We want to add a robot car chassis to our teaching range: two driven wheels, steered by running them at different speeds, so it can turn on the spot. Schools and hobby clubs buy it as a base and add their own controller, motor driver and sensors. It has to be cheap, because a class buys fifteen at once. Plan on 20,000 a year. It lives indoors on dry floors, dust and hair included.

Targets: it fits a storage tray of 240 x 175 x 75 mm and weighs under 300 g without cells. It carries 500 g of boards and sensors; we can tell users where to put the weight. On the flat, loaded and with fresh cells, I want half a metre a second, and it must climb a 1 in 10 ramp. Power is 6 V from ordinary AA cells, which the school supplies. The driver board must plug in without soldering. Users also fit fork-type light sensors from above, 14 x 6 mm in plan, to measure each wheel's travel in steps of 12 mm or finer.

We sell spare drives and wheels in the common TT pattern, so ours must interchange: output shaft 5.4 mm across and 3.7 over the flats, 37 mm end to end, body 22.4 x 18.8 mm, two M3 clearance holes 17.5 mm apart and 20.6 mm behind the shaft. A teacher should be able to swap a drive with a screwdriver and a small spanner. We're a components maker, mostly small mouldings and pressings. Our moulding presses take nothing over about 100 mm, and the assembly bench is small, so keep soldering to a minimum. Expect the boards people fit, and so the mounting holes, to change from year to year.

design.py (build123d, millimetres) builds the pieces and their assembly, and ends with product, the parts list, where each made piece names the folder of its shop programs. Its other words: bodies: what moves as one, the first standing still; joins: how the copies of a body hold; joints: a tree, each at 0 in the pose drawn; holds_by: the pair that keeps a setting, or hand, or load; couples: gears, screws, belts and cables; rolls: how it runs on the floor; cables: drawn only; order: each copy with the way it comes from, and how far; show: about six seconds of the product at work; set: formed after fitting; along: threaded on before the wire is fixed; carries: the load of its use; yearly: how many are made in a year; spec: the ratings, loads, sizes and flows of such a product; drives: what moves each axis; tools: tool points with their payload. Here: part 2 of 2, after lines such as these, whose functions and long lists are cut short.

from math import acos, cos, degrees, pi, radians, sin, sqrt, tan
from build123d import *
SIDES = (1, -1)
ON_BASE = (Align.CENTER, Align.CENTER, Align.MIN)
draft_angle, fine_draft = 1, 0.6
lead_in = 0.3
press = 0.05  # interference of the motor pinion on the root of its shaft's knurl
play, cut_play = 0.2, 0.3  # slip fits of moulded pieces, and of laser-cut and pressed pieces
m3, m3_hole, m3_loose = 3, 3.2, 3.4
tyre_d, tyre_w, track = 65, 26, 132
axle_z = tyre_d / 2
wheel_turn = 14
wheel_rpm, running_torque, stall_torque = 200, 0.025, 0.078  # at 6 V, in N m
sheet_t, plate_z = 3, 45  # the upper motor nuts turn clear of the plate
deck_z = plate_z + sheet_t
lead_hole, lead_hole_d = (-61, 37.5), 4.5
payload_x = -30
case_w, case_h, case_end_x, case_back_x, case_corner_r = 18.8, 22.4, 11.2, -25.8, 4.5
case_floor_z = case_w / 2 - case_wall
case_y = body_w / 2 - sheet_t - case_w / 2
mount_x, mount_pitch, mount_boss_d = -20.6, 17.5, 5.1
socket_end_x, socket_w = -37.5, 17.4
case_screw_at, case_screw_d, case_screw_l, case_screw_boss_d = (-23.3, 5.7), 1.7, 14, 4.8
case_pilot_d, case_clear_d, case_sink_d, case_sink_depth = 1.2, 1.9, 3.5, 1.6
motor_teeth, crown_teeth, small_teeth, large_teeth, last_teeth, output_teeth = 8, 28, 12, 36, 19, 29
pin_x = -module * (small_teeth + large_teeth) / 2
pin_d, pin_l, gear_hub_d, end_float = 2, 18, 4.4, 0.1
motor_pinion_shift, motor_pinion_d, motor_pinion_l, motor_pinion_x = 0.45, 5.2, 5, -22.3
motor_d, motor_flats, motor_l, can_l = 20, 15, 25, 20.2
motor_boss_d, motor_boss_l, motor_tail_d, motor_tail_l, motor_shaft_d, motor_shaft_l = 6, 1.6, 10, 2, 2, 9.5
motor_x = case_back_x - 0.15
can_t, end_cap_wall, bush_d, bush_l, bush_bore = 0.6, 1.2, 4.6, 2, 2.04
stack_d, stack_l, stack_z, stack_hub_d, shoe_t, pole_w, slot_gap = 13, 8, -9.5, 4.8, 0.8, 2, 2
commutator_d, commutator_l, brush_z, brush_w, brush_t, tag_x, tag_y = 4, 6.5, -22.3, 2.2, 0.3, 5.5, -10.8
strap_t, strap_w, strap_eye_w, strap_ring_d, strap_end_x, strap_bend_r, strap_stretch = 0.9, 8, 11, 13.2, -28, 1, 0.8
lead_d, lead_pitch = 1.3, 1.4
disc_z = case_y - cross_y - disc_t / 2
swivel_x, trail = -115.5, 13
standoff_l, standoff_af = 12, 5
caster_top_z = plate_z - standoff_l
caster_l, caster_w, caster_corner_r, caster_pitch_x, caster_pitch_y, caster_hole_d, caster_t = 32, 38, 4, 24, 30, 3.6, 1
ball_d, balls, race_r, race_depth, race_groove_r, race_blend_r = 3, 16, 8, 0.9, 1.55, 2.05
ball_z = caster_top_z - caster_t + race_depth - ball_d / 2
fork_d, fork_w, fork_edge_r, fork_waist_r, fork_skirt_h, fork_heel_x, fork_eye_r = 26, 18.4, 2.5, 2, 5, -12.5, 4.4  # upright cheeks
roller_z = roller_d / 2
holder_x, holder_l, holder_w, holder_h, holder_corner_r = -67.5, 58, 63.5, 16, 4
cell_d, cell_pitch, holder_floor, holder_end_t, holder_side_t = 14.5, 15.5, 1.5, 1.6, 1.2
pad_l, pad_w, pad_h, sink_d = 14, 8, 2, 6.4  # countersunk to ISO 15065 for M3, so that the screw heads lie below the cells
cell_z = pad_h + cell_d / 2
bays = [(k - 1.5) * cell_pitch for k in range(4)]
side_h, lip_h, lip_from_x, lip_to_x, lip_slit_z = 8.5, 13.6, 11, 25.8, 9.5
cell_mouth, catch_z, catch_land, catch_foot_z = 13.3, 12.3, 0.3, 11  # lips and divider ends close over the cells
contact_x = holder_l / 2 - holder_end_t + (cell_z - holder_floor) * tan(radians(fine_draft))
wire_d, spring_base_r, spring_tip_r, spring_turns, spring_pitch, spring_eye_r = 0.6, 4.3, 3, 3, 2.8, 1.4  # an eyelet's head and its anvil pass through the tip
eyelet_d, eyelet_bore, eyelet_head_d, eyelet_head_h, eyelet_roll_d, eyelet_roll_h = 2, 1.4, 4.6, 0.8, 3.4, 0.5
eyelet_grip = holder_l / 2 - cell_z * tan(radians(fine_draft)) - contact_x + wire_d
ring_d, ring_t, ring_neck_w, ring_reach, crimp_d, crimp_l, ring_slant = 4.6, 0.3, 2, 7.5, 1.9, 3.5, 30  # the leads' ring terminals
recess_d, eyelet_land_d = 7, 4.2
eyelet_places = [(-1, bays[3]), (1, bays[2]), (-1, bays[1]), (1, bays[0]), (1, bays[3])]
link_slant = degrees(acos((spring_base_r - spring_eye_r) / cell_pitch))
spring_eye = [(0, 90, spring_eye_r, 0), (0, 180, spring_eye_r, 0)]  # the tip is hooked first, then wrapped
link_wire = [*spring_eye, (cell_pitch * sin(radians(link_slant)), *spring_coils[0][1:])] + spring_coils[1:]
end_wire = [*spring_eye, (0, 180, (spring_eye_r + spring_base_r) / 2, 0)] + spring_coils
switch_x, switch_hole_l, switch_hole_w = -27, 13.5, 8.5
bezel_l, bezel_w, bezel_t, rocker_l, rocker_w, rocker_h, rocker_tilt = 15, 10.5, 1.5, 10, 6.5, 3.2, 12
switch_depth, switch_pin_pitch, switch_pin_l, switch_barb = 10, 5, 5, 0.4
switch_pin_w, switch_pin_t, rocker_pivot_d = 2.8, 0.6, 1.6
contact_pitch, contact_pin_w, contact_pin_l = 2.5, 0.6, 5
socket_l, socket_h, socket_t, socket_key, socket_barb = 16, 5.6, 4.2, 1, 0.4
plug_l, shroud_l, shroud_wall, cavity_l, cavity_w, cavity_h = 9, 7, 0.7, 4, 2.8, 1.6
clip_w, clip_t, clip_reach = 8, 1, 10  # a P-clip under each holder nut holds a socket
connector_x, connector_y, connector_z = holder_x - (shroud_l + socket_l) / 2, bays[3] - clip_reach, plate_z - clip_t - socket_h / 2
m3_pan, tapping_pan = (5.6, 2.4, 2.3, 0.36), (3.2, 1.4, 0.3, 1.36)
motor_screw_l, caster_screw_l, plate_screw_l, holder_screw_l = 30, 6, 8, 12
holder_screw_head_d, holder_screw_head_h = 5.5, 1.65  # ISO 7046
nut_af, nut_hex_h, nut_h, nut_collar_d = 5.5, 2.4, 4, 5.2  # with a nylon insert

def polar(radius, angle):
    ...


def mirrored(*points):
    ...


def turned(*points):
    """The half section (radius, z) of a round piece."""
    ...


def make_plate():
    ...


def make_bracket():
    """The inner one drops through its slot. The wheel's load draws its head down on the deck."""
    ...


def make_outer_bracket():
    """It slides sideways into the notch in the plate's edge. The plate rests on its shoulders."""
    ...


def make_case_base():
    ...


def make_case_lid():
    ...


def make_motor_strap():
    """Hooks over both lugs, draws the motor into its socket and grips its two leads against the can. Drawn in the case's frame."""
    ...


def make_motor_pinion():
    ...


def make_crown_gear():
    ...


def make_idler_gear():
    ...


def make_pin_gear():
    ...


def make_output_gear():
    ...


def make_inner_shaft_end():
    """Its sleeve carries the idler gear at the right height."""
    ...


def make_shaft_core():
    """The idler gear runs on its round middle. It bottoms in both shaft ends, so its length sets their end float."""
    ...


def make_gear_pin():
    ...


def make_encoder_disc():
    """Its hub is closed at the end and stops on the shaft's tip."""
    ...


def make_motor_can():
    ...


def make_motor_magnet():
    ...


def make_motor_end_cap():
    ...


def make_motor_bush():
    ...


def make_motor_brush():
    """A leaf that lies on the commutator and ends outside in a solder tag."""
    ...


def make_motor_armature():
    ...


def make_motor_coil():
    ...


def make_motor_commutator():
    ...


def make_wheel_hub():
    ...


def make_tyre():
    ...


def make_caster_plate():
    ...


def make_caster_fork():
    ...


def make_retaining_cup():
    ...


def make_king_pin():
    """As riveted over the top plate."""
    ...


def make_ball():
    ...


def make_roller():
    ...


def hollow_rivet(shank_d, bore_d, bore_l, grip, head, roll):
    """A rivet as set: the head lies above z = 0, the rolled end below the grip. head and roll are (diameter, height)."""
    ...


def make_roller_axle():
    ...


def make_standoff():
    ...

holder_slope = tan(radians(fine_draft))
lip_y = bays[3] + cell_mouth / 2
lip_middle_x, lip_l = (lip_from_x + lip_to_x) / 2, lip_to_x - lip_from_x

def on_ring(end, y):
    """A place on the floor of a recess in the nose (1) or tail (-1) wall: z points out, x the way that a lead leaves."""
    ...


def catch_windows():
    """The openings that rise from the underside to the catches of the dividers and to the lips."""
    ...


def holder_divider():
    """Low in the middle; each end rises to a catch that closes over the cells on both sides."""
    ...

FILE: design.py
def holder_lips():
    """The side walls curl in over the outer cells near both ends."""
    outer_y = holder_w / 2 - lip_slit_z * holder_slope
    with BuildPart() as lips:
        for end in SIDES:
            with BuildSketch(Plane.YZ.offset(end * lip_middle_x)):
                for side in SIDES:
                    with BuildLine():
                        inner = Polyline([(side * y, z) for y, z in ((lip_y + catch_land, lip_h), (lip_y, lip_h - catch_land), (lip_y, side_h),
                                                                     (holder_w / 2 - side_h * holder_slope, side_h), (outer_y, lip_slit_z))])
                        TangentArc(inner @ 1, (side * (lip_y + 2.5 * catch_land), lip_h), tangent=inner % 1)
                        Line((side * (lip_y + 2.5 * catch_land), lip_h), inner @ 0)
                    make_face()
            extrude(amount=lip_l / 2, both=True)
    return lips.part


def make_cell_holder():
    inner_l, inner_w, depth = holder_l - 2 * holder_end_t, holder_w - 2 * holder_side_t, holder_h - holder_floor
    with BuildPart() as well:
        with BuildSketch(Plane.XY.offset(holder_h)):
            Rectangle(inner_l + 2 * depth * holder_slope, inner_w + 2 * depth * holder_slope)
        extrude(amount=-depth, taper=fine_draft)
        fillet(well.edges().group_by(Axis.Z)[0], holder_floor / 2)
    with BuildPart() as holder:
        with BuildSketch():
            Rectangle(holder_l, holder_w)
        extrude(amount=holder_h, taper=fine_draft)
        fillet(holder.edges().group_by(Axis.Z)[-1].filter_by(Axis.X), holder_corner_r)
        add(well.part, mode=Mode.SUBTRACT)
        with BuildSketch(Plane.XZ):  # the side walls are low, and leave room for a finger between the lips
            with BuildLine():
                side = [(lip_to_x, side_h), (lip_to_x, lip_slit_z), (contact_x + (lip_slit_z - cell_z) * holder_slope, lip_slit_z),
                        (contact_x + (holder_h - cell_z) * holder_slope, holder_h)]
                Polyline(*side, *[(-x, z) for x, z in reversed(side)], close=True)
            make_face()
        extrude(amount=holder_w, both=True, mode=Mode.SUBTRACT)
        add(holder_lips())
        with GridLocations(0, cell_pitch, 1, 3):
            add(holder_divider())
        add(catch_windows(), mode=Mode.SUBTRACT)
        with BuildSketch(Plane.XY.offset(holder_floor)):  # seat of the plus eyelet, which has no wire under its head
            with Locations((contact_x, bays[0])):
                Rectangle(2 * wire_d + 2 * (cell_z - holder_floor) * holder_slope, eyelet_head_d + 1)
        extrude(amount=cell_z + eyelet_head_d / 2 - holder_floor, taper=fine_draft)
        with Locations([(0, y, 0) for y in bays]):
            Box(pad_l, pad_w, pad_h, align=ON_BASE)
        with Locations([(0, y, pad_h) for y in bays]):
            CounterSinkHole(m3_hole / 2, sink_d / 2, counter_sink_angle=90)
        with Locations([on_ring(end, y) for end in SIDES for y in bays]):
            Cylinder(recess_d / 2, holder_end_t, align=ON_BASE, mode=Mode.SUBTRACT)
        with Locations([on_ring(*place) for place in eyelet_places[:3]]):  # lands for the eyelets that hold no ring terminal
            Cylinder(eyelet_land_d / 2, ring_t, align=ON_BASE)
        with Locations([on_ring(*place) for place in eyelet_places[3:]]):  # grooves keep the ring terminals from turning
            Box(ring_reach + play, ring_neck_w + play, holder_end_t, align=(Align.MIN, Align.CENTER, Align.MIN), mode=Mode.SUBTRACT)
        with Locations([on_ring(*place) for place in eyelet_places]):
            Cylinder((eyelet_d + play / 2) / 2, 4 * holder_end_t, mode=Mode.SUBTRACT)
    return holder.part


def wire_start(eye_x, leave_angle):
    """Where a spring's wire begins on its eye, and its heading there."""
    angle = leave_angle - sum(bend[1] for bend in spring_eye)
    return Vector(eye_x, 0, wire_d / 2) + polar(spring_eye_r, angle), Vector(polar(1, angle + 90))


link_start, end_start = wire_start(cell_pitch, link_slant), wire_start(0, 0)


def coiled(start, moves):
    """Sweeps the wire along its straights and bends, which wind about z."""
    place, heading = start
    points = [place]
    for straight, angle, radius, pitch in moves:
        if straight:
            points += [place + heading * (straight * k / 20) for k in range(1, 21)]
            place = points[-1]
        centre, steps = place + heading.rotate(Axis.Z, 90) * radius, angle // 15
        points += [centre + (place - centre).rotate(Axis.Z, 15 * k) + (0, 0, pitch * k / 24) for k in range(1, steps + 1)]
        place, heading = points[-1], heading.rotate(Axis.Z, angle)
    with BuildPart() as spring:
        with BuildLine() as path:
            wire, lengths = Spline(points, mode=Mode.PRIVATE), len(moves)
            add([wire.trim(k / lengths, (k + 1) / lengths) for k in range(lengths)])
        with BuildSketch(Plane(path.line @ 0, z_dir=path.line % 0)):
            Circle(wire_d / 2)
        sweep(clean=False)
    return spring.part


def make_link_spring():
    """A minus spring whose wire runs on to the plus eyelet of the next bay."""
    return coiled(link_start, link_wire)


def make_end_spring():
    return coiled(end_start, end_wire)


def make_eyelet():
    return hollow_rivet(eyelet_d, eyelet_bore, 2 * eyelet_grip, eyelet_grip, (eyelet_head_d, eyelet_head_h), (eyelet_roll_d, eyelet_roll_h))


# ---------------------------------------------------------------- Terminals, connectors, switch and fasteners (bought)

def make_ring_terminal():
    """Crimped to its lead first, then riveted under an eyelet's roll, so that no solder heats the holder."""
    with BuildPart() as terminal:
        with BuildSketch():
            Circle(ring_d / 2)
            Rectangle(ring_reach, ring_neck_w, align=(Align.MIN, Align.CENTER))
            Circle((eyelet_d + play / 2) / 2, mode=Mode.SUBTRACT)
        extrude(amount=ring_t)
        with BuildSketch(Plane.YZ.offset(ring_reach)):
            with Locations((0, (crimp_d + ring_t) / 2)):
                Circle(crimp_d / 2)
                Circle(lead_d / 2, mode=Mode.SUBTRACT)
        extrude(amount=-crimp_l)
    return terminal.part


def keyed_section(grow, x):
    """The socket's outline, larger by grow all round. Two cut corners let it in one way up only."""
    with BuildSketch(Plane.YZ.offset(x)) as section:
        Rectangle(socket_t + 2 * grow, socket_h + 2 * grow)
        chamfer(section.vertices().group_by(Axis.Y)[-1], socket_key)
    return section.sketch


def lead_cavities(x):
    """Where the leads enter a housing's end face at x and meet their crimp contacts."""
    with BuildPart() as cavities:
        with Locations([(x, 0, pole * contact_pitch / 2) for pole in SIDES]):
            Box(2 * cavity_l, cavity_w, cavity_h)
    return cavities.part


def make_supply_socket():
    """The live half, with sunk contacts."""
    with BuildPart() as socket:
        extrude(keyed_section(0, 0), amount=socket_l)
        chamfer(socket.faces().sort_by(Axis.X)[0].edges(), lead_in)
        with BuildSketch(Plane.XZ):
            with BuildLine():
                Polyline((shroud_l / 4, -socket_h / 2), (shroud_l / 2, -socket_h / 2 - socket_barb), (shroud_l / 2 + socket_barb, -socket_h / 2), close=True)
            make_face()
        extrude(amount=socket_t / 4, both=True)
        with Locations([(0, 0, pole * contact_pitch / 2) for pole in SIDES]):
            Box(2 * contact_pin_l + 1, contact_pin_w, contact_pin_w, mode=Mode.SUBTRACT)
        add(lead_cavities(socket_l), mode=Mode.SUBTRACT)
    return socket.part


def make_motor_plug():
    """Two pins in a shroud, whose window snaps over the socket's barb."""
    outer = play / 2 + 2 * shroud_wall
    with BuildPart() as plug:
        with Locations((-plug_l, 0, 0)):
            Box(plug_l + shroud_l, socket_t + outer, socket_h + outer, align=(Align.MIN, Align.CENTER, Align.CENTER))
        fillet(plug.edges().filter_by(Axis.X), shroud_wall / 2)
        extrude(keyed_section(play / 4, 0), amount=shroud_l, mode=Mode.SUBTRACT)
        with Locations((shroud_l / 2 + socket_barb, 0, -socket_h / 2)):
            Box(shroud_l / 2, socket_t / 2 + play, 2 * outer, align=(Align.MAX, Align.CENTER, Align.MAX), mode=Mode.SUBTRACT)
        with Locations([(0, 0, pole * contact_pitch / 2) for pole in SIDES]):
            Box(contact_pin_l, contact_pin_w, contact_pin_w, align=(Align.MIN, Align.CENTER, Align.CENTER))
        add(lead_cavities(-plug_l), mode=Mode.SUBTRACT)
    return plug.part


def make_socket_clip():
    """As closed round a socket: its two tabs lie on each other and point along y."""
    with BuildPart() as clip:
        with BuildSketch(Plane.YZ):
            RectangleRounded(socket_t + 2 * clip_t, socket_h + 2 * clip_t, clip_t)
            with Locations((0, socket_h / 2)):
                Rectangle(clip_reach + clip_w / 2, 2 * clip_t, align=(Align.MIN, Align.CENTER))
        extrude(amount=clip_w / 2, both=True)
        extrude(keyed_section(0, 0), amount=clip_w, both=True, mode=Mode.SUBTRACT)
        fillet(clip.edges().filter_by(Axis.Z).group_by(Axis.Y)[-1], clip_w / 3)
        with Locations((0, clip_reach, socket_h / 2 + clip_t)):
            Hole(m3_loose / 2)
    return clip.part


def make_switch_body():
    body_l = switch_hole_l - play
    with BuildPart() as body:
        Box(bezel_l, bezel_w, bezel_t, align=ON_BASE)
        chamfer(body.edges().group_by(Axis.Z)[-1], 0.6)
        Box(body_l, switch_hole_w - play, switch_depth, align=(Align.CENTER, Align.CENTER, Align.MAX))
        with BuildSketch(Plane.XZ):  # snap wings
            for side in SIDES:
                with BuildLine():
                    Polyline((side * body_l / 2, -sheet_t), (side * (switch_hole_l / 2 + switch_barb), -sheet_t), (side * body_l / 2, 2 - switch_depth), close=True)
                make_face()
        extrude(amount=switch_hole_w / 4, both=True)
        with Locations((0, 0, -switch_depth)), GridLocations(switch_pin_pitch, 0, 2, 1):
            Box(switch_pin_t, switch_pin_w, switch_pin_l, align=(Align.CENTER, Align.CENTER, Align.MAX))
        with Locations((0, 0, bezel_t)):
            Box(rocker_l + 1, rocker_w + play, switch_depth, mode=Mode.SUBTRACT)
        with Locations(Rot(90, 0, 0)):
            Cylinder(rocker_pivot_d / 2, rocker_w + 1.2, mode=Mode.SUBTRACT)
    return body.part


def make_switch_rocker():
    with BuildPart() as rocker:
        with BuildSketch(Plane.XZ):
            with BuildLine():
                top = ThreePointArc((-rocker_l / 2 + 0.5, rocker_h), (0, rocker_h - 0.7), (rocker_l / 2 - 0.5, rocker_h))
                Polyline(top @ 1, (rocker_l / 2, -1), (-rocker_l / 2, -1), top @ 0)
            make_face()
        extrude(amount=rocker_w / 2, both=True)
        with Locations(Rot(90, 0, 0)):
            Cylinder((rocker_pivot_d - press) / 2, rocker_w + 1.1)
    return rocker.part


def cross_recess(top_z, span):
    with BuildPart() as recess:
        with Locations((0, 0, top_z)):
            Box(span, span / 4, span)
            Box(span / 4, span, span)
        revolve(turned((0, top_z - span / 2), (span / 6, top_z - span / 2), (span / 2, top_z), (0, top_z)), Axis.Z, mode=Mode.INTERSECT)
    return recess.part


def pan_screw(diameter, length, head_d, head_h, tip_d, tip_l):
    with BuildPart() as screw:
        with BuildSketch(Plane.XZ):
            with BuildLine():
                shank = Polyline((0.29 * head_d, head_h), (0, head_h), (0, -length), (tip_d / 2, -length), (diameter / 2, tip_l - length),
                                 (diameter / 2, 0), (head_d / 2, 0), (head_d / 2, 0.45 * head_h))
                TangentArc(shank @ 1, shank @ 0, tangent=(-0.1, 1))
            make_face()
        revolve(axis=Axis.Z)
        add(cross_recess(head_h, 0.55 * head_d), mode=Mode.SUBTRACT)
    return screw.part


def make_motor_screw():
    return pan_screw(m3, motor_screw_l, *m3_pan)


def make_caster_screw():
    return pan_screw(m3, caster_screw_l, *m3_pan)


def make_plate_screw():
    return pan_screw(m3, plate_screw_l, *m3_pan)


def make_case_screw():
    return pan_screw(case_screw_d, case_screw_l, *tapping_pan)


def make_holder_screw():
    head_r, neck_z = holder_screw_head_d / 2, -holder_screw_head_h
    with BuildPart() as screw:
        revolve(turned((0, 0), (head_r, 0), (head_r, neck_z + head_r - m3 / 2), (m3 / 2, neck_z), (m3 / 2, lead_in - holder_screw_l),
                       (m3 / 2 - lead_in, -holder_screw_l), (0, -holder_screw_l)), Axis.Z)
        add(cross_recess(0, m3), mode=Mode.SUBTRACT)
    return screw.part


def make_nut():
    with BuildPart() as nut:
        with BuildSketch():
            RegularPolygon(nut_af / 2, 6, major_radius=False)
        extrude(amount=nut_h)
        revolve(turned((m3 / 2, 0), (nut_af / 2, 0), (nut_af / 2 + 0.6, 0.35), (nut_af / 2 + 0.6, nut_hex_h - 0.35), (nut_af / 2, nut_hex_h),
                       (nut_collar_d / 2, nut_hex_h), (nut_collar_d / 2, nut_h - 0.4), (nut_collar_d / 2 - 0.4, nut_h), (m3 / 2, nut_h)),
                Axis.Z, mode=Mode.INTERSECT)
    return nut.part


# ---------------------------------------------------------------- Places

# One gearmotor serves both sides: turned over, so that its lid faces the wheel. Left first.
cases = [Location((0, side * case_y, axle_z), (-90 * side, 0, 0)) for side in SIDES]
last_ratio, spur_ratio, crown_ratio = output_teeth / last_teeth, large_teeth / small_teeth, crown_teeth / motor_teeth
pin_gear_turn = -wheel_turn * last_ratio
idler_turn = -pin_gear_turn * spur_ratio
crown_turn = -idler_turn * spur_ratio
outputs = [case * Rot(0, 0, wheel_turn) for case in cases]
motors = [case * Location(Plane((motor_x, 0, 0), x_dir=(0, 1, 0), z_dir=(1, 0, 0))) for case in cases]
rotors = [motor * Rot(0, 0, -crown_turn * crown_ratio) for motor in motors]
mounts = [case * Pos(mount_x, side * mount_pitch / 2, 0) for case in cases for side in SIDES]
caster = Pos(swivel_x, 0, 0)
caster_holes = [caster * place for place in GridLocations(caster_pitch_x, caster_pitch_y, 2, 2)]
roller_place = caster * Location((-trail, 0, roller_z), (-90, 0, 0))
holder_place = Pos(holder_x, 0, deck_z)
holder_holes = [Pos(holder_x, y, 0) for y in (bays[0], bays[3])]
rings = [holder_place * on_ring(*place) for place in eyelet_places[3:]]  # plus, then minus
connectors = [Pos(connector_x, side * connector_y, connector_z) for side in SIDES]
flip = Rot(180, 0, 0)


def beside_case(side, face):
    """The place of the bracket on a gear case's outer (1) or inner (-1) face."""
    return Location((mount_x, side * (case_y + face * (case_w + sheet_t) / 2) + sheet_t / 2, deck_z), (90, 0, 0))


def on_end_wall(end, y):
    """A place on the inside of the holder's nose (1) or tail (-1) wall: z points along the cell, x to the left."""
    return holder_place * Location(Plane((end * contact_x, y, cell_z), x_dir=(0, 1, 0), z_dir=(-end, 0, 0)))


if __name__ == "__main__":
    bracket, nut, motor_screw, caster_screw, plate_screw = make_bracket(), make_nut(), make_motor_screw(), make_caster_screw(), make_plate_screw()
    case_base, case_lid, case_screw, motor_strap = make_case_base(), make_case_lid(), make_case_screw(), make_motor_strap()
    motor_can, motor_end_cap, motor_magnet, motor_bush = make_motor_can(), make_motor_end_cap(), make_motor_magnet(), make_motor_bush()
    motor_brush, motor_armature, motor_coil, motor_commutator = make_motor_brush(), make_motor_armature(), make_motor_coil(), make_motor_commutator()
    motor_pinion, crown_gear, idler_gear, pin_gear = make_motor_pinion(), make_crown_gear(), make_idler_gear(), make_pin_gear()
    output_gear, inner_shaft_end, shaft_core, gear_pin = make_output_gear(), make_inner_shaft_end(), make_shaft_core(), make_gear_pin()
    encoder_disc, wheel_hub, tyre = make_encoder_disc(), make_wheel_hub(), make_tyre()
    ball, standoff, link_spring, eyelet, holder_screw = make_ball(), make_standoff(), make_link_spring(), make_eyelet(), make_holder_screw()
    outer_bracket, ring_terminal, motor_plug = make_outer_bracket(), make_ring_terminal(), make_motor_plug()
    supply_socket, socket_clip = make_supply_socket(), make_socket_clip()
    assembly = Compound(children=[
        Pos(0, 0, plate_z) * make_plate(),  # Plate-1
        *[beside_case(side, -1) * bracket for side in SIDES],  # Bracket
        *[beside_case(side, 1) * outer_bracket for side in SIDES],  # Outer bracket
        *[mount * Pos(0, 0, case_w / 2 + sheet_t) * motor_screw for mount in mounts],  # Motor screw
        *[mount * Pos(0, 0, -case_w / 2 - sheet_t) * flip * nut for mount in mounts],  # Motor nut
        *[case * flip * case_base for case in cases],  # Case base
        *[case * case_lid for case in cases],  # Case lid
        *[case * Pos(x, y, case_w / 2 - case_sink_depth) * case_screw for case in cases for x, y in mirrored(case_screw_at)],  # Case screw
        *[case * motor_strap for case in cases],  # Motor strap
        *[motor * motor_can for motor in motors],  # Motor can
        *[motor * motor_end_cap for motor in motors],  # Motor end cap
        *[motor * Location((0, 0, stack_z), (0, 0, turn)) * motor_magnet for motor in motors for turn in (0, 180)],  # Motor magnet
        *[motor * Pos(0, 0, z - bush_l) * motor_bush for motor in motors for z in (motor_boss_l, end_cap_wall - motor_l)],  # Motor bush
        *[motor * Location((0, 0, brush_z), (0, turn, 0)) * motor_brush for motor in motors for turn in (0, 180)],  # Motor brush
        *[rotor * motor_armature for rotor in rotors],  # Motor armature
        *[rotor * Location((0, 0, stack_z), (0, 0, 120 * k)) * motor_coil for rotor in rotors for k in range(3)],  # Motor coil
        *[rotor * Pos(0, 0, end_cap_wall - motor_l + end_float) * motor_commutator for rotor in rotors],  # Motor commutator
        *[rotor * Pos(0, 0, motor_pinion_x - motor_x) * motor_pinion for rotor in rotors],  # Motor pinion
        *[case * Pos(pin_x, 0, -case_floor_z) * gear_pin for case in cases],  # Gear pin
        *[case * Location((pin_x, 0, 0), (0, 0, crown_turn)) * crown_gear for case in cases],  # Crown gear
        *[case * Rot(0, 0, idler_turn) * idler_gear for case in cases],  # Idler gear
        *[case * Location((pin_x, 0, 0), (0, 0, pin_gear_turn)) * pin_gear for case in cases],  # Pin gear
        *[output * output_gear for output in outputs],  # Output gear
        *[output * shaft_core for output in outputs],  # Shaft core
        *[output * flip * inner_shaft_end for output in outputs],  # Inner shaft end
        *[output * flip * Pos(0, 0, disc_z) * encoder_disc for output in outputs],  # Encoder disc
        *[output * Pos(0, 0, track / 2 - case_y) * wheel_hub for output in outputs],  # Wheel hub
        *[output * Pos(0, 0, track / 2 - case_y) * tyre for output in outputs],  # Tyre
        caster * make_caster_plate(),  # Caster plate-1
        caster * make_caster_fork(),  # Caster fork-1
        caster * make_retaining_cup(),  # Retaining cup-1
        caster * make_king_pin(),  # King pin-1
        *[caster * Pos(0, 0, ball_z) * place * ball for place in PolarLocations(race_r, balls)],  # Ball
        roller_place * make_roller(),  # Roller-1
        roller_place * Pos(0, 0, fork_w / 2) * make_roller_axle(),  # Roller axle-1
        *[hole * Pos(0, 0, caster_top_z) * standoff for hole in caster_holes],  # Standoff
        *[hole * Pos(0, 0, caster_top_z - caster_t) * flip * caster_screw for hole in caster_holes],  # Caster screw
        *[hole * Pos(0, 0, deck_z) * plate_screw for hole in caster_holes],  # Plate screw
        holder_place * make_cell_holder(),  # Cell holder-1
        *[on_end_wall(end, y - cell_pitch) * link_spring for end, y in eyelet_places[:3]],  # Link spring
        on_end_wall(*eyelet_places[4]) * make_end_spring(),  # End spring-1
        *[on_end_wall(end, y) * Pos(0, 0, wire_d) * eyelet for end, y in eyelet_places],  # Eyelet
        *[hole * Pos(0, 0, deck_z + pad_h - (sink_d - m3) / 2 + holder_screw_head_h) * holder_screw for hole in holder_holes],  # Holder screw
        *[hole * Pos(0, 0, plate_z - 2 * clip_t) * flip * nut for hole in holder_holes],  # Holder nut
        *[ring * ring_terminal for ring in rings],  # Ring terminal
        *[connector * motor_plug for connector in connectors],  # Motor plug
        *[connector * supply_socket for connector in connectors],  # Supply socket
        *[Location((holder_x, side * connector_y, connector_z), (0, 0, 90 - 90 * side)) * socket_clip for side in SIDES],  # Socket clip
        Pos(switch_x, 0, deck_z) * make_switch_body(),  # Switch body-1
        Location((switch_x, 0, deck_z), (0, -rocker_tilt, 0)) * make_switch_rocker(),  # Switch rocker-1
    ])


def copies(name, count, first=1):
    return [f"{name}-{k}" for k in range(first, first + count)]


def at(place, x=0, y=0, z=0):
    return list((place * Pos(x, y, z)).position)


def way(place, x=0, y=0, z=1):
    return list((place * Pos(x, y, z)).position - place.position)


def made(folder, material, finish, **more):
    return {"folder": folder, "material": material, "finish": finish, **more}


def motor_part(material, finish, grams):
    # The knurl under the pinion, 2.15 over its crests, is drawn plain
    return {"bought": "DC motor 130 with knurled shaft, 3 to 6 V, 9600 rpm, 0.16 A free, 1.5 A stalled", "material": material, "finish": finish, "grams": grams}


def switch_part(grams):
    return {"bought": "rocker switch KCD11, on-off, 3 A", "material": "PA6", "finish": "black plastic", "grams": grams}


def lead(colour, *points):
    return {"d": lead_d, "finish": f"{colour} plastic", "through": [["frame", list(point), list(heading)] for point, heading in points]}


def drive_side(n):
    """Bodies, joins, joints, couples and assembly steps of the left (1) or right (2) drive."""
    side, case, motor = ("left", "right")[n - 1], cases[n - 1], motors[n - 1]

    def of(name, count=1):
        return copies(name, count, (n - 1) * count + 1)

    def one(*names):
        return [f"{name}-{n}" for name in names]

    def hinge(name, place):
        return {"name": f"{side} {name}", "type": "hinge", "on": "frame", "moves": f"{side} {name}", "at": at(place), "axis": way(place)}

    def mesh(follower, driver, ratio, *between):
        return {"follows": f"{side} {follower}", "drive": f"{side} {driver}", "ratio": ratio, "between": one(*between)}

    def put(parts, heading, travel):
        return {"put": parts, "from": heading, "travel": travel}

    outward, inward, forward, back = way(case), way(case, z=-1), [1, 0, 0], [-1, 0, 0]
    rotor = one("Motor armature", "Motor commutator") + of("Motor coil", 3)
    stator = one("Motor can", "Motor end cap") + of("Motor magnet", 2) + of("Motor bush", 2) + of("Motor brush", 2)
    on_pin, facing_left = case * Pos(pin_x, 0, 0), SIDES[n - 1]
    return {
        "bodies": {f"{side} wheel": one("Output gear", "Shaft core", "Inner shaft end", "Encoder disc", "Wheel hub", "Tyre"),
                   f"{side} pin gear": one("Pin gear"), f"{side} idler gear": one("Idler gear"), f"{side} crown gear": one("Crown gear"),
                   f"{side} rotor": rotor + one("Motor pinion")},
        # The core's square and the shaft's flats carry the torque. The case shuts in the shaft ends and the gear pin.
        "joins": [[*one(a, b), "press"] for a, b in (("Shaft core", "Inner shaft end"), ("Shaft core", "Output gear"), ("Motor pinion", "Motor armature"),
                                                     ("Encoder disc", "Inner shaft end"), ("Wheel hub", "Output gear"))]
                 # Strap and tyre are stretched over their hooks and lips
                 + [[*one(a, b), "snap"] for a, b in (("Motor strap", "Case base"), ("Motor strap", "Case lid"), ("Tyre", "Wheel hub"))],
        "joints": [{**hinge("wheel", case), "axis": [0, 1, 0]}, hinge("pin gear", on_pin), hinge("idler gear", case), hinge("crown gear", on_pin),
                   hinge("rotor", motor)],
        "couples": [mesh("pin gear", "wheel", -facing_left * last_ratio, "Pin gear", "Output gear"),
                    mesh("idler gear", "pin gear", -spur_ratio, "Idler gear", "Pin gear"),
                    mesh("crown gear", "idler gear", -spur_ratio, "Crown gear", "Idler gear"),
                    mesh("rotor", "crown gear", -crown_ratio, "Motor pinion", "Crown gear")],
        "drives": [{"joint": f"{side} wheel", "by": one("Motor can", "Motor armature"), "rated": running_torque, "peak": stall_torque, "speed": 6 * wheel_rpm, "brake": False}],
        "order": [
            {"group": f"{side} motor", "steps": [{"put": stator + rotor}, put(one("Motor pinion"), forward, 10)]},
            {"group": f"{side} gearmotor", "steps": [
                {"put": one("Case base")}, put(one("Inner shaft end"), outward, 25), put(one("Shaft core"), outward, 20), put(one("Gear pin"), outward, 15),
                put(one("Crown gear"), outward, 20), put([f"@{side} motor"], outward, 20), put(one("Idler gear"), outward, 20),
                put(one("Pin gear"), outward, 15), put(one("Output gear"), outward, 15), put(one("Case lid"), outward, 25),
                put(of("Case screw", 2), outward, 20), put(one("Motor strap"), back, 30), put(one("Encoder disc"), inward, 10)]},
            put(one("Bracket"), [0, 0, 1], 35), put([f"@{side} gearmotor"], [0, 0, -1], 35), put(one("Outer bracket"), outward, 10),
            # An open spanner holds the nuts from below while the screws are driven.
            put(of("Motor screw", 2), outward, 35), put(of("Motor nut", 2), inward, 8)],
        "last": [{"group": f"{side} wheel", "steps": [{"put": one("Wheel hub")}, put(one("Tyre"), outward, 30)]}, put([f"@{side} wheel"], outward, 30)],
    }


left, right = drive_side(1), drive_side(2)
UP, DOWN, AHEAD, BACK, LEFT, RIGHT = (0, 0, 1), (0, 0, -1), (1, 0, 0), (-1, 0, 0), (0, 1, 0), (0, -1, 0)
PLUS, MINUS = -1, 1  # the lower and the upper contact of a connector
wall_x, corner_y, drop_x, drop_y = holder_x + holder_l / 2, -holder_w / 2, lead_hole[0], -lead_hole[1]
pin_z = deck_z - switch_depth - switch_pin_l + 1
motor_tag_x, motor_tag_y = motor_x + brush_z, case_y + tag_y + brush_w / 2
grip_y, run_y, bend_r = case_y - (motor_flats + lead_d) / 2, bays[3], 5


def from_ring(ring):
    """A lead's start in the crimp of a ring terminal, and its way out."""
    return [(at(ring, reach, 0, (crimp_d + ring_t) / 2), way(ring, 1, 0, 0)) for reach in (ring_reach - crimp_l, ring_reach)]


def into_socket(side, pole, shift=0):
    """A lead's way into a supply socket, shifted sideways where two share one crimp."""
    return [((connector_x + socket_l - depth, side * connector_y + shift, connector_z + pole * contact_pitch / 2), BACK) for depth in (0, cavity_l)]


def motor_lead(side, pole):
    """From the plug in a loop to the motor, under its strap, and in a bow to the upper (plus) or lower (minus) tag."""
    end_x, level, grip_x = connector_x - plug_l, connector_z + pole * contact_pitch / 2, socket_end_x - (1.1 - pole / 2) * lead_pitch
    turn_z, outward, bow_r = axle_z + pole * (strap_w / 2 + bend_r), (0, side, 0), (grip_x - motor_tag_x) / 2
    return [((end_x + cavity_l, side * connector_y, level), BACK), ((end_x - 2, side * connector_y, level), BACK),
            ((end_x - 2 - bend_r, side * (connector_y + run_y) / 2, level - 1), (0, side, -0.2)), ((end_x - 2, side * run_y, level - 3), (1, 0, -0.2)),
            ((holder_x, side * run_y, level - 7), AHEAD),
            ((grip_x - bend_r, side * (grip_y - 2 * bend_r), turn_z), AHEAD), ((grip_x, side * (grip_y - bend_r), turn_z), outward),
            ((grip_x, side * grip_y, axle_z + pole * strap_w / 2), (0, 0, -pole)), ((grip_x, side * grip_y, axle_z - pole * tag_x), (0, 0, -pole)),
            ((grip_x - bow_r, side * (grip_y + motor_tag_y) / 2, axle_z - pole * (tag_x + bow_r)), BACK),
            ((motor_tag_x, side * motor_tag_y, axle_z - pole * tag_x), (0, 0, pole))]


def backwards(points):
    return [(point, tuple(-v for v in heading)) for point, heading in reversed(points)]


yellow, ivory, tan_paper, amber = "#f7dc0a plastic", "#f1eee2 plastic", "#efc57c plastic", "#e3a250 plastic"

product = {
    "name": "Two-wheel robot car chassis",
    "yearly": 20000,
    "pieces": {
        "Plate": made("plate", "acrylic", tan_paper),  # plate and brackets are clear; their colour is the masking paper's
        "Bracket": made("bracket", "acrylic", amber),
        "Outer bracket": made("outer_bracket", "acrylic", amber),
        "Case base": made("case_base", "ABS", yellow),
        "Case lid": made("case_lid", "ABS", yellow),
        "Motor strap": made("motor_strap", "TPU", "clear"),
        "Motor pinion": made("motor_pinion", "PA6", ivory),
        "Crown gear": made("crown_gear", "acetal (POM)", ivory),
        "Idler gear": made("idler_gear", "PA6", ivory),
        "Pin gear": made("pin_gear", "acetal (POM)", ivory),
        "Output gear": made("output_gear", "acetal (POM)", ivory),
        "Inner shaft end": made("inner_shaft_end", "acetal (POM)", ivory),
        "Shaft core": made("shaft_core", "bolt steel 23MnB4", "steel"),
        "Encoder disc": made("encoder_disc", "ABS", "black plastic"),
        "Wheel hub": made("wheel_hub", "ABS", yellow),
        "Tyre": made("tyre", "rubber NR", "black rubber"),
        "Caster plate": made("caster_plate", "steel DC01", "zinc steel"),
        "Caster fork": made("caster_fork", "steel DC01", "zinc steel"),
        "Retaining cup": made("retaining_cup", "steel DC01", "zinc steel"),
        "King pin": made("king_pin", "cold-heading steel C10C", "zinc steel", set=True),
        "Roller": made("roller", "PP", "white plastic"),
        "Cell holder": made("cell_holder", "PP", "black plastic"),
        "Link spring": made("link_spring", "spring steel", "nickel", flexible=True),
        "End spring": made("end_spring", "spring steel", "nickel", flexible=True),
        "Motor can": motor_part("steel DC01", "zinc steel", 5.6),
        "Motor end cap": motor_part("PA6", "#d9d9d4 plastic", 0.8),
        "Motor magnet": motor_part("ferrite", "dark grey plastic", 1.7),
        "Motor bush": motor_part("sintered bronze", "bronze", 0.2),
        "Motor brush": motor_part("phosphor bronze", "brass", 0.1),
        "Motor armature": motor_part("electrical steel M400-50A", "steel", 4.6),
        "Motor coil": motor_part("copper", "copper", 0.5),
        "Motor commutator": motor_part("copper", "copper", 0.3),
        "Switch body": switch_part(1.6),
        "Switch rocker": switch_part(0.3),
        "Ring terminal": {"bought": "crimp ring terminal M2 for 24 AWG", "material": "brass C260", "finish": "tin", "grams": 0.1},
        "Motor plug": {"bought": "keyed 2-way wire plug with crimp pins, 2.5 pitch, 3 A", "material": "PA6", "finish": "black plastic", "grams": 0.6},
        "Supply socket": {"bought": "keyed 2-way wire socket with crimp contacts, 2.5 pitch, 3 A", "material": "PA6", "finish": "black plastic", "grams": 0.4},
        "Socket clip": {"bought": "nylon P-clip 6 mm for an M3 screw", "material": "PA6", "finish": "white plastic", "grams": 0.4},
        "Gear pin": {"bought": "ISO2338 2x18"},
        "Ball": {"bought": "BALL 3"},
        "Roller axle": {"bought": "semi-tubular rivet DIN 6791 4 x 22", "material": "steel", "finish": "zinc steel", "grams": 2, "set": True},
        "Eyelet": {"bought": "contact eyelet 2 x 3.5", "material": "brass C260", "finish": "brass", "grams": 0.15, "set": True},
        "Standoff": {"bought": "hexagon standoff M3 x 12, female both ends", "material": "brass C360", "finish": "brass", "grams": 1.5,
                     "threads": [{"male": False, "d": m3, "pitch": 0.5, "from": [0, 0, 0], "to": [0, 0, standoff_l]}]},
        "Motor screw": {"bought": "ISO7045 M3x30"},
        "Caster screw": {"bought": "ISO7045 M3x6"},  # with a nylon locking patch
        "Plate screw": {"bought": "ISO7045 M3x8"},  # with a nylon locking patch
        "Case screw": {"bought": "TAPPING 1.7x14"},
        "Holder screw": {"bought": "countersunk cross-recess screw ISO 7046 M3 x 12", "material": "steel", "finish": "zinc steel", "grams": 0.65,
                         "threads": [{"male": True, "d": m3, "pitch": 0.5, "from": [0, 0, -holder_screw_head_h], "to": [0, 0, -holder_screw_l]}]},
        "Motor nut": {"bought": "ISO10511 M3"},
        "Holder nut": {"bought": "ISO10511 M3"},
    },
    "bodies": {"frame": ["Plate-1"], **left["bodies"], **right["bodies"], "caster fork": ["Caster fork-1", "Roller axle-1"],
               "caster roller": ["Roller-1"], "rocker": ["Switch rocker-1"]},
    "joins": [*left["joins"], *right["joins"], ["King pin-1", "Caster plate-1", "stake"], ["Roller axle-1", "Caster fork-1", "stake"],
              *[[copy, "Cell holder-1", "stake"] for copy in copies("Eyelet", 5)],
              *[[f"Eyelet-{k}", f"Link spring-{k}", "stake"] for k in (1, 2, 3)], ["Eyelet-5", "End spring-1", "stake"],
              ["Eyelet-4", "Ring terminal-1", "stake"], ["Eyelet-5", "Ring terminal-2", "stake"], ["Switch body-1", "Plate-1", "snap"],
              *[[f"Motor plug-{k}", f"Supply socket-{k}", "snap"] for k in (1, 2)],
              *[[f"Socket clip-{k}", f"Supply socket-{k}", "clamp"] for k in (1, 2)]],
    # Gears, shaft bores and the caster's race run in grease, which is left undrawn
    "joints": [
        *left["joints"], *right["joints"],
        {"name": "caster swivel", "type": "hinge", "on": "frame", "moves": "caster fork", "at": at(caster, z=ball_z), "axis": UP},
        {"name": "caster roller", "type": "hinge", "on": "caster fork", "moves": "caster roller", "at": at(roller_place), "axis": LEFT},
        {"name": "switch", "type": "hinge", "on": "frame", "moves": "rocker", "at": [switch_x, 0, deck_z], "axis": LEFT, "range": [0, 2 * rocker_tilt],
         "holds_by": ["Switch rocker-1", "Switch body-1"]},
    ],
    "couples": left["couples"] + right["couples"],
    "drives": left["drives"] + right["drives"],
    "rolls": {"along": AHEAD, "wheels": [["left wheel", "Tyre-1"], ["right wheel", "Tyre-2"], ["caster roller", "Roller-1"]]},
    # The payload's centre lies behind the axle, so that the caster stays down at full torque.
    "tools": [{"on": "Plate-1", "at": [payload_x, 0, deck_z], "payload_kg": 0.5}],
    "carries": [{"on": ["Plate-1"], "newtons": 5}],
    # One rail: 6 V from four AA cells in series (the buyer's), 0.3 A running free; 24 AWG leads, 3 A switch and connectors, no fuse.
    # The drives' torques hold at 6 V on the motor. The plated springs (0.24 ohm) and the leads (0.05) leave 5.7 V at rated load;
    # with both motors stalled they pass 2.6 A at most, which gives 0.067 N m a wheel.
    # Plus runs from the holder to the rocker switch, which is the stop, and on to both supply sockets; minus to the right socket and on to the left.
    # Each motor has two leads of its own, held under its strap, and its own keyed plug. The motors lie turned over, so both wheels roll forward.
    # The chassis has no brake, driver or sensor. To steer, the buyer's H-bridge takes a supply socket and both motor plugs;
    # fork readers go into the crosses over the discs. The leads run under the plate
    "cables": [
        lead("red", *from_ring(rings[0]), ((wall_x - 5, corner_y - 6.5, deck_z + 3), (-1, -0.1, 0)), ((drop_x + 5, drop_y - 1.5, deck_z + 4), BACK),
             ((drop_x, drop_y - 0.8, deck_z - 0.5), DOWN), ((drop_x, drop_y - 0.8, plate_z - 4), DOWN), ((drop_x, drop_y + 12, plate_z - 19), LEFT),
             ((switch_x - 16, 0, pin_z - 2), (1, 0, 0.2)), ((switch_x - (switch_pin_pitch + switch_pin_t) / 2, 0, pin_z), AHEAD)),
        lead("black", *from_ring(rings[1]), ((wall_x + 1, bays[2] - 2, deck_z + 1), RIGHT), ((wall_x + 1, corner_y, deck_z + 1), RIGHT),
             ((wall_x - 3.5, corner_y - 4.5, deck_z + 1), BACK), ((drop_x + 5, drop_y + 1.5, deck_z + 4), BACK),
             ((drop_x, drop_y + 0.8, deck_z - 0.5), DOWN), ((drop_x, drop_y + 0.8, plate_z), DOWN), ((drop_x + 1, drop_y + 5.5, plate_z - 5), (0.3, 1, 0)),
             ((connector_x + socket_l + bend_r, -connector_y - 5.7, plate_z - 2.5), LEFT), *into_socket(-1, MINUS, -lead_pitch / 2)),
        lead("black", *backwards(into_socket(-1, MINUS, lead_pitch / 2)),
             ((connector_x + socket_l + 2 * bend_r, 0, connector_z + contact_pitch / 2), LEFT), *into_socket(1, MINUS)),
        *[lead("red", ((switch_x + (switch_pin_pitch + switch_pin_t) / 2, side * lead_pitch / 2, pin_z), AHEAD),
               ((switch_x + switch_pin_pitch / 2 + bend_r, side * (bend_r + lead_pitch / 4), pin_z), (0, side, 0)),
               ((switch_x + switch_pin_pitch / 2, side * 2 * bend_r, pin_z), BACK), *into_socket(side, PLUS)) for side in SIDES],
        *[lead(colour, *motor_lead(side, pole)) for side in SIDES for colour, pole in (("red", PLUS), ("black", MINUS))],
    ],

    # Each motor gets its leads and plug before its strap is hooked on. The holder's leads go down through the plate before they get their contacts.
    "order": [
        {"put": ["Plate-1"]}, *left["order"], *right["order"],
        {"group": "caster", "steps": [
            {"put": ["King pin-1"]}, {"put": ["Retaining cup-1"], "from": UP, "travel": 10}, {"put": ["Caster fork-1"], "from": UP, "travel": 30},
            *[{"put": copies("Ball", balls)[first::2], "from": UP, "travel": 8} for first in (0, 1)], {"put": ["Caster plate-1"], "from": UP, "travel": 8},
            {"put": ["Roller-1"], "from": DOWN, "travel": 25}, {"put": ["Roller axle-1"], "from": LEFT, "travel": 25},
            {"put": copies("Standoff", 4), "from": UP, "travel": 8}, {"put": copies("Caster screw", 4), "from": DOWN, "travel": 10}]},
        {"put": ["@caster"], "from": DOWN, "travel": 15}, {"put": copies("Plate screw", 4), "from": UP, "travel": 12},
        {"group": "holder", "steps": [
            {"put": ["Cell holder-1"]}, {"put": [*copies("Link spring", 3), "End spring-1"], "from": UP, "travel": 15},
            {"put": copies("Ring terminal", 2), "from": AHEAD, "travel": 5},
            {"put": ["Eyelet-1", "Eyelet-3"], "from": AHEAD, "travel": 15}, {"put": ["Eyelet-2", "Eyelet-4", "Eyelet-5"], "from": BACK, "travel": 15}]},
        {"put": ["@holder"], "from": UP, "travel": 10}, {"put": copies("Holder screw", 2), "from": UP, "travel": 25},
        *[{"group": f"socket {k}", "steps": [{"put": [f"Supply socket-{k}"]}, {"put": [f"Socket clip-{k}"], "from": AHEAD, "travel": 12}]} for k in (1, 2)],
        *[{"put": [f"@socket {k}"], "from": DOWN, "travel": 12} for k in (1, 2)], {"put": copies("Holder nut", 2), "from": DOWN, "travel": 8},
        {"put": ["Switch body-1", "Switch rocker-1"], "from": UP, "travel": 20},
        {"put": copies("Motor plug", 2), "from": BACK, "travel": 8},
        *left["last"], *right["last"],
    ],
    "show": [
        {"move": {"switch": 2 * rocker_tilt}, "seconds": 0.5},
        {"move": {"roll": 300}, "seconds": 2},
        {"move": {"roll": 300 - 3 * trail, "caster swivel": 180}, "seconds": 0.7},
        {"move": {"roll": -3 * trail}, "seconds": 2},
        {"move": {"roll": 0, "caster swivel": 360}, "seconds": 0.7},
        {"move": {"switch": 0}, "seconds": 0.4},
    ],
    "spec": {"grams": 270, "volts": 6, "size": [None, track + tyre_w, tyre_d],
             "loads": [{"joint": f"{side} wheel", "newton_metres": stall_torque} for side in ("left", "right")]},
}
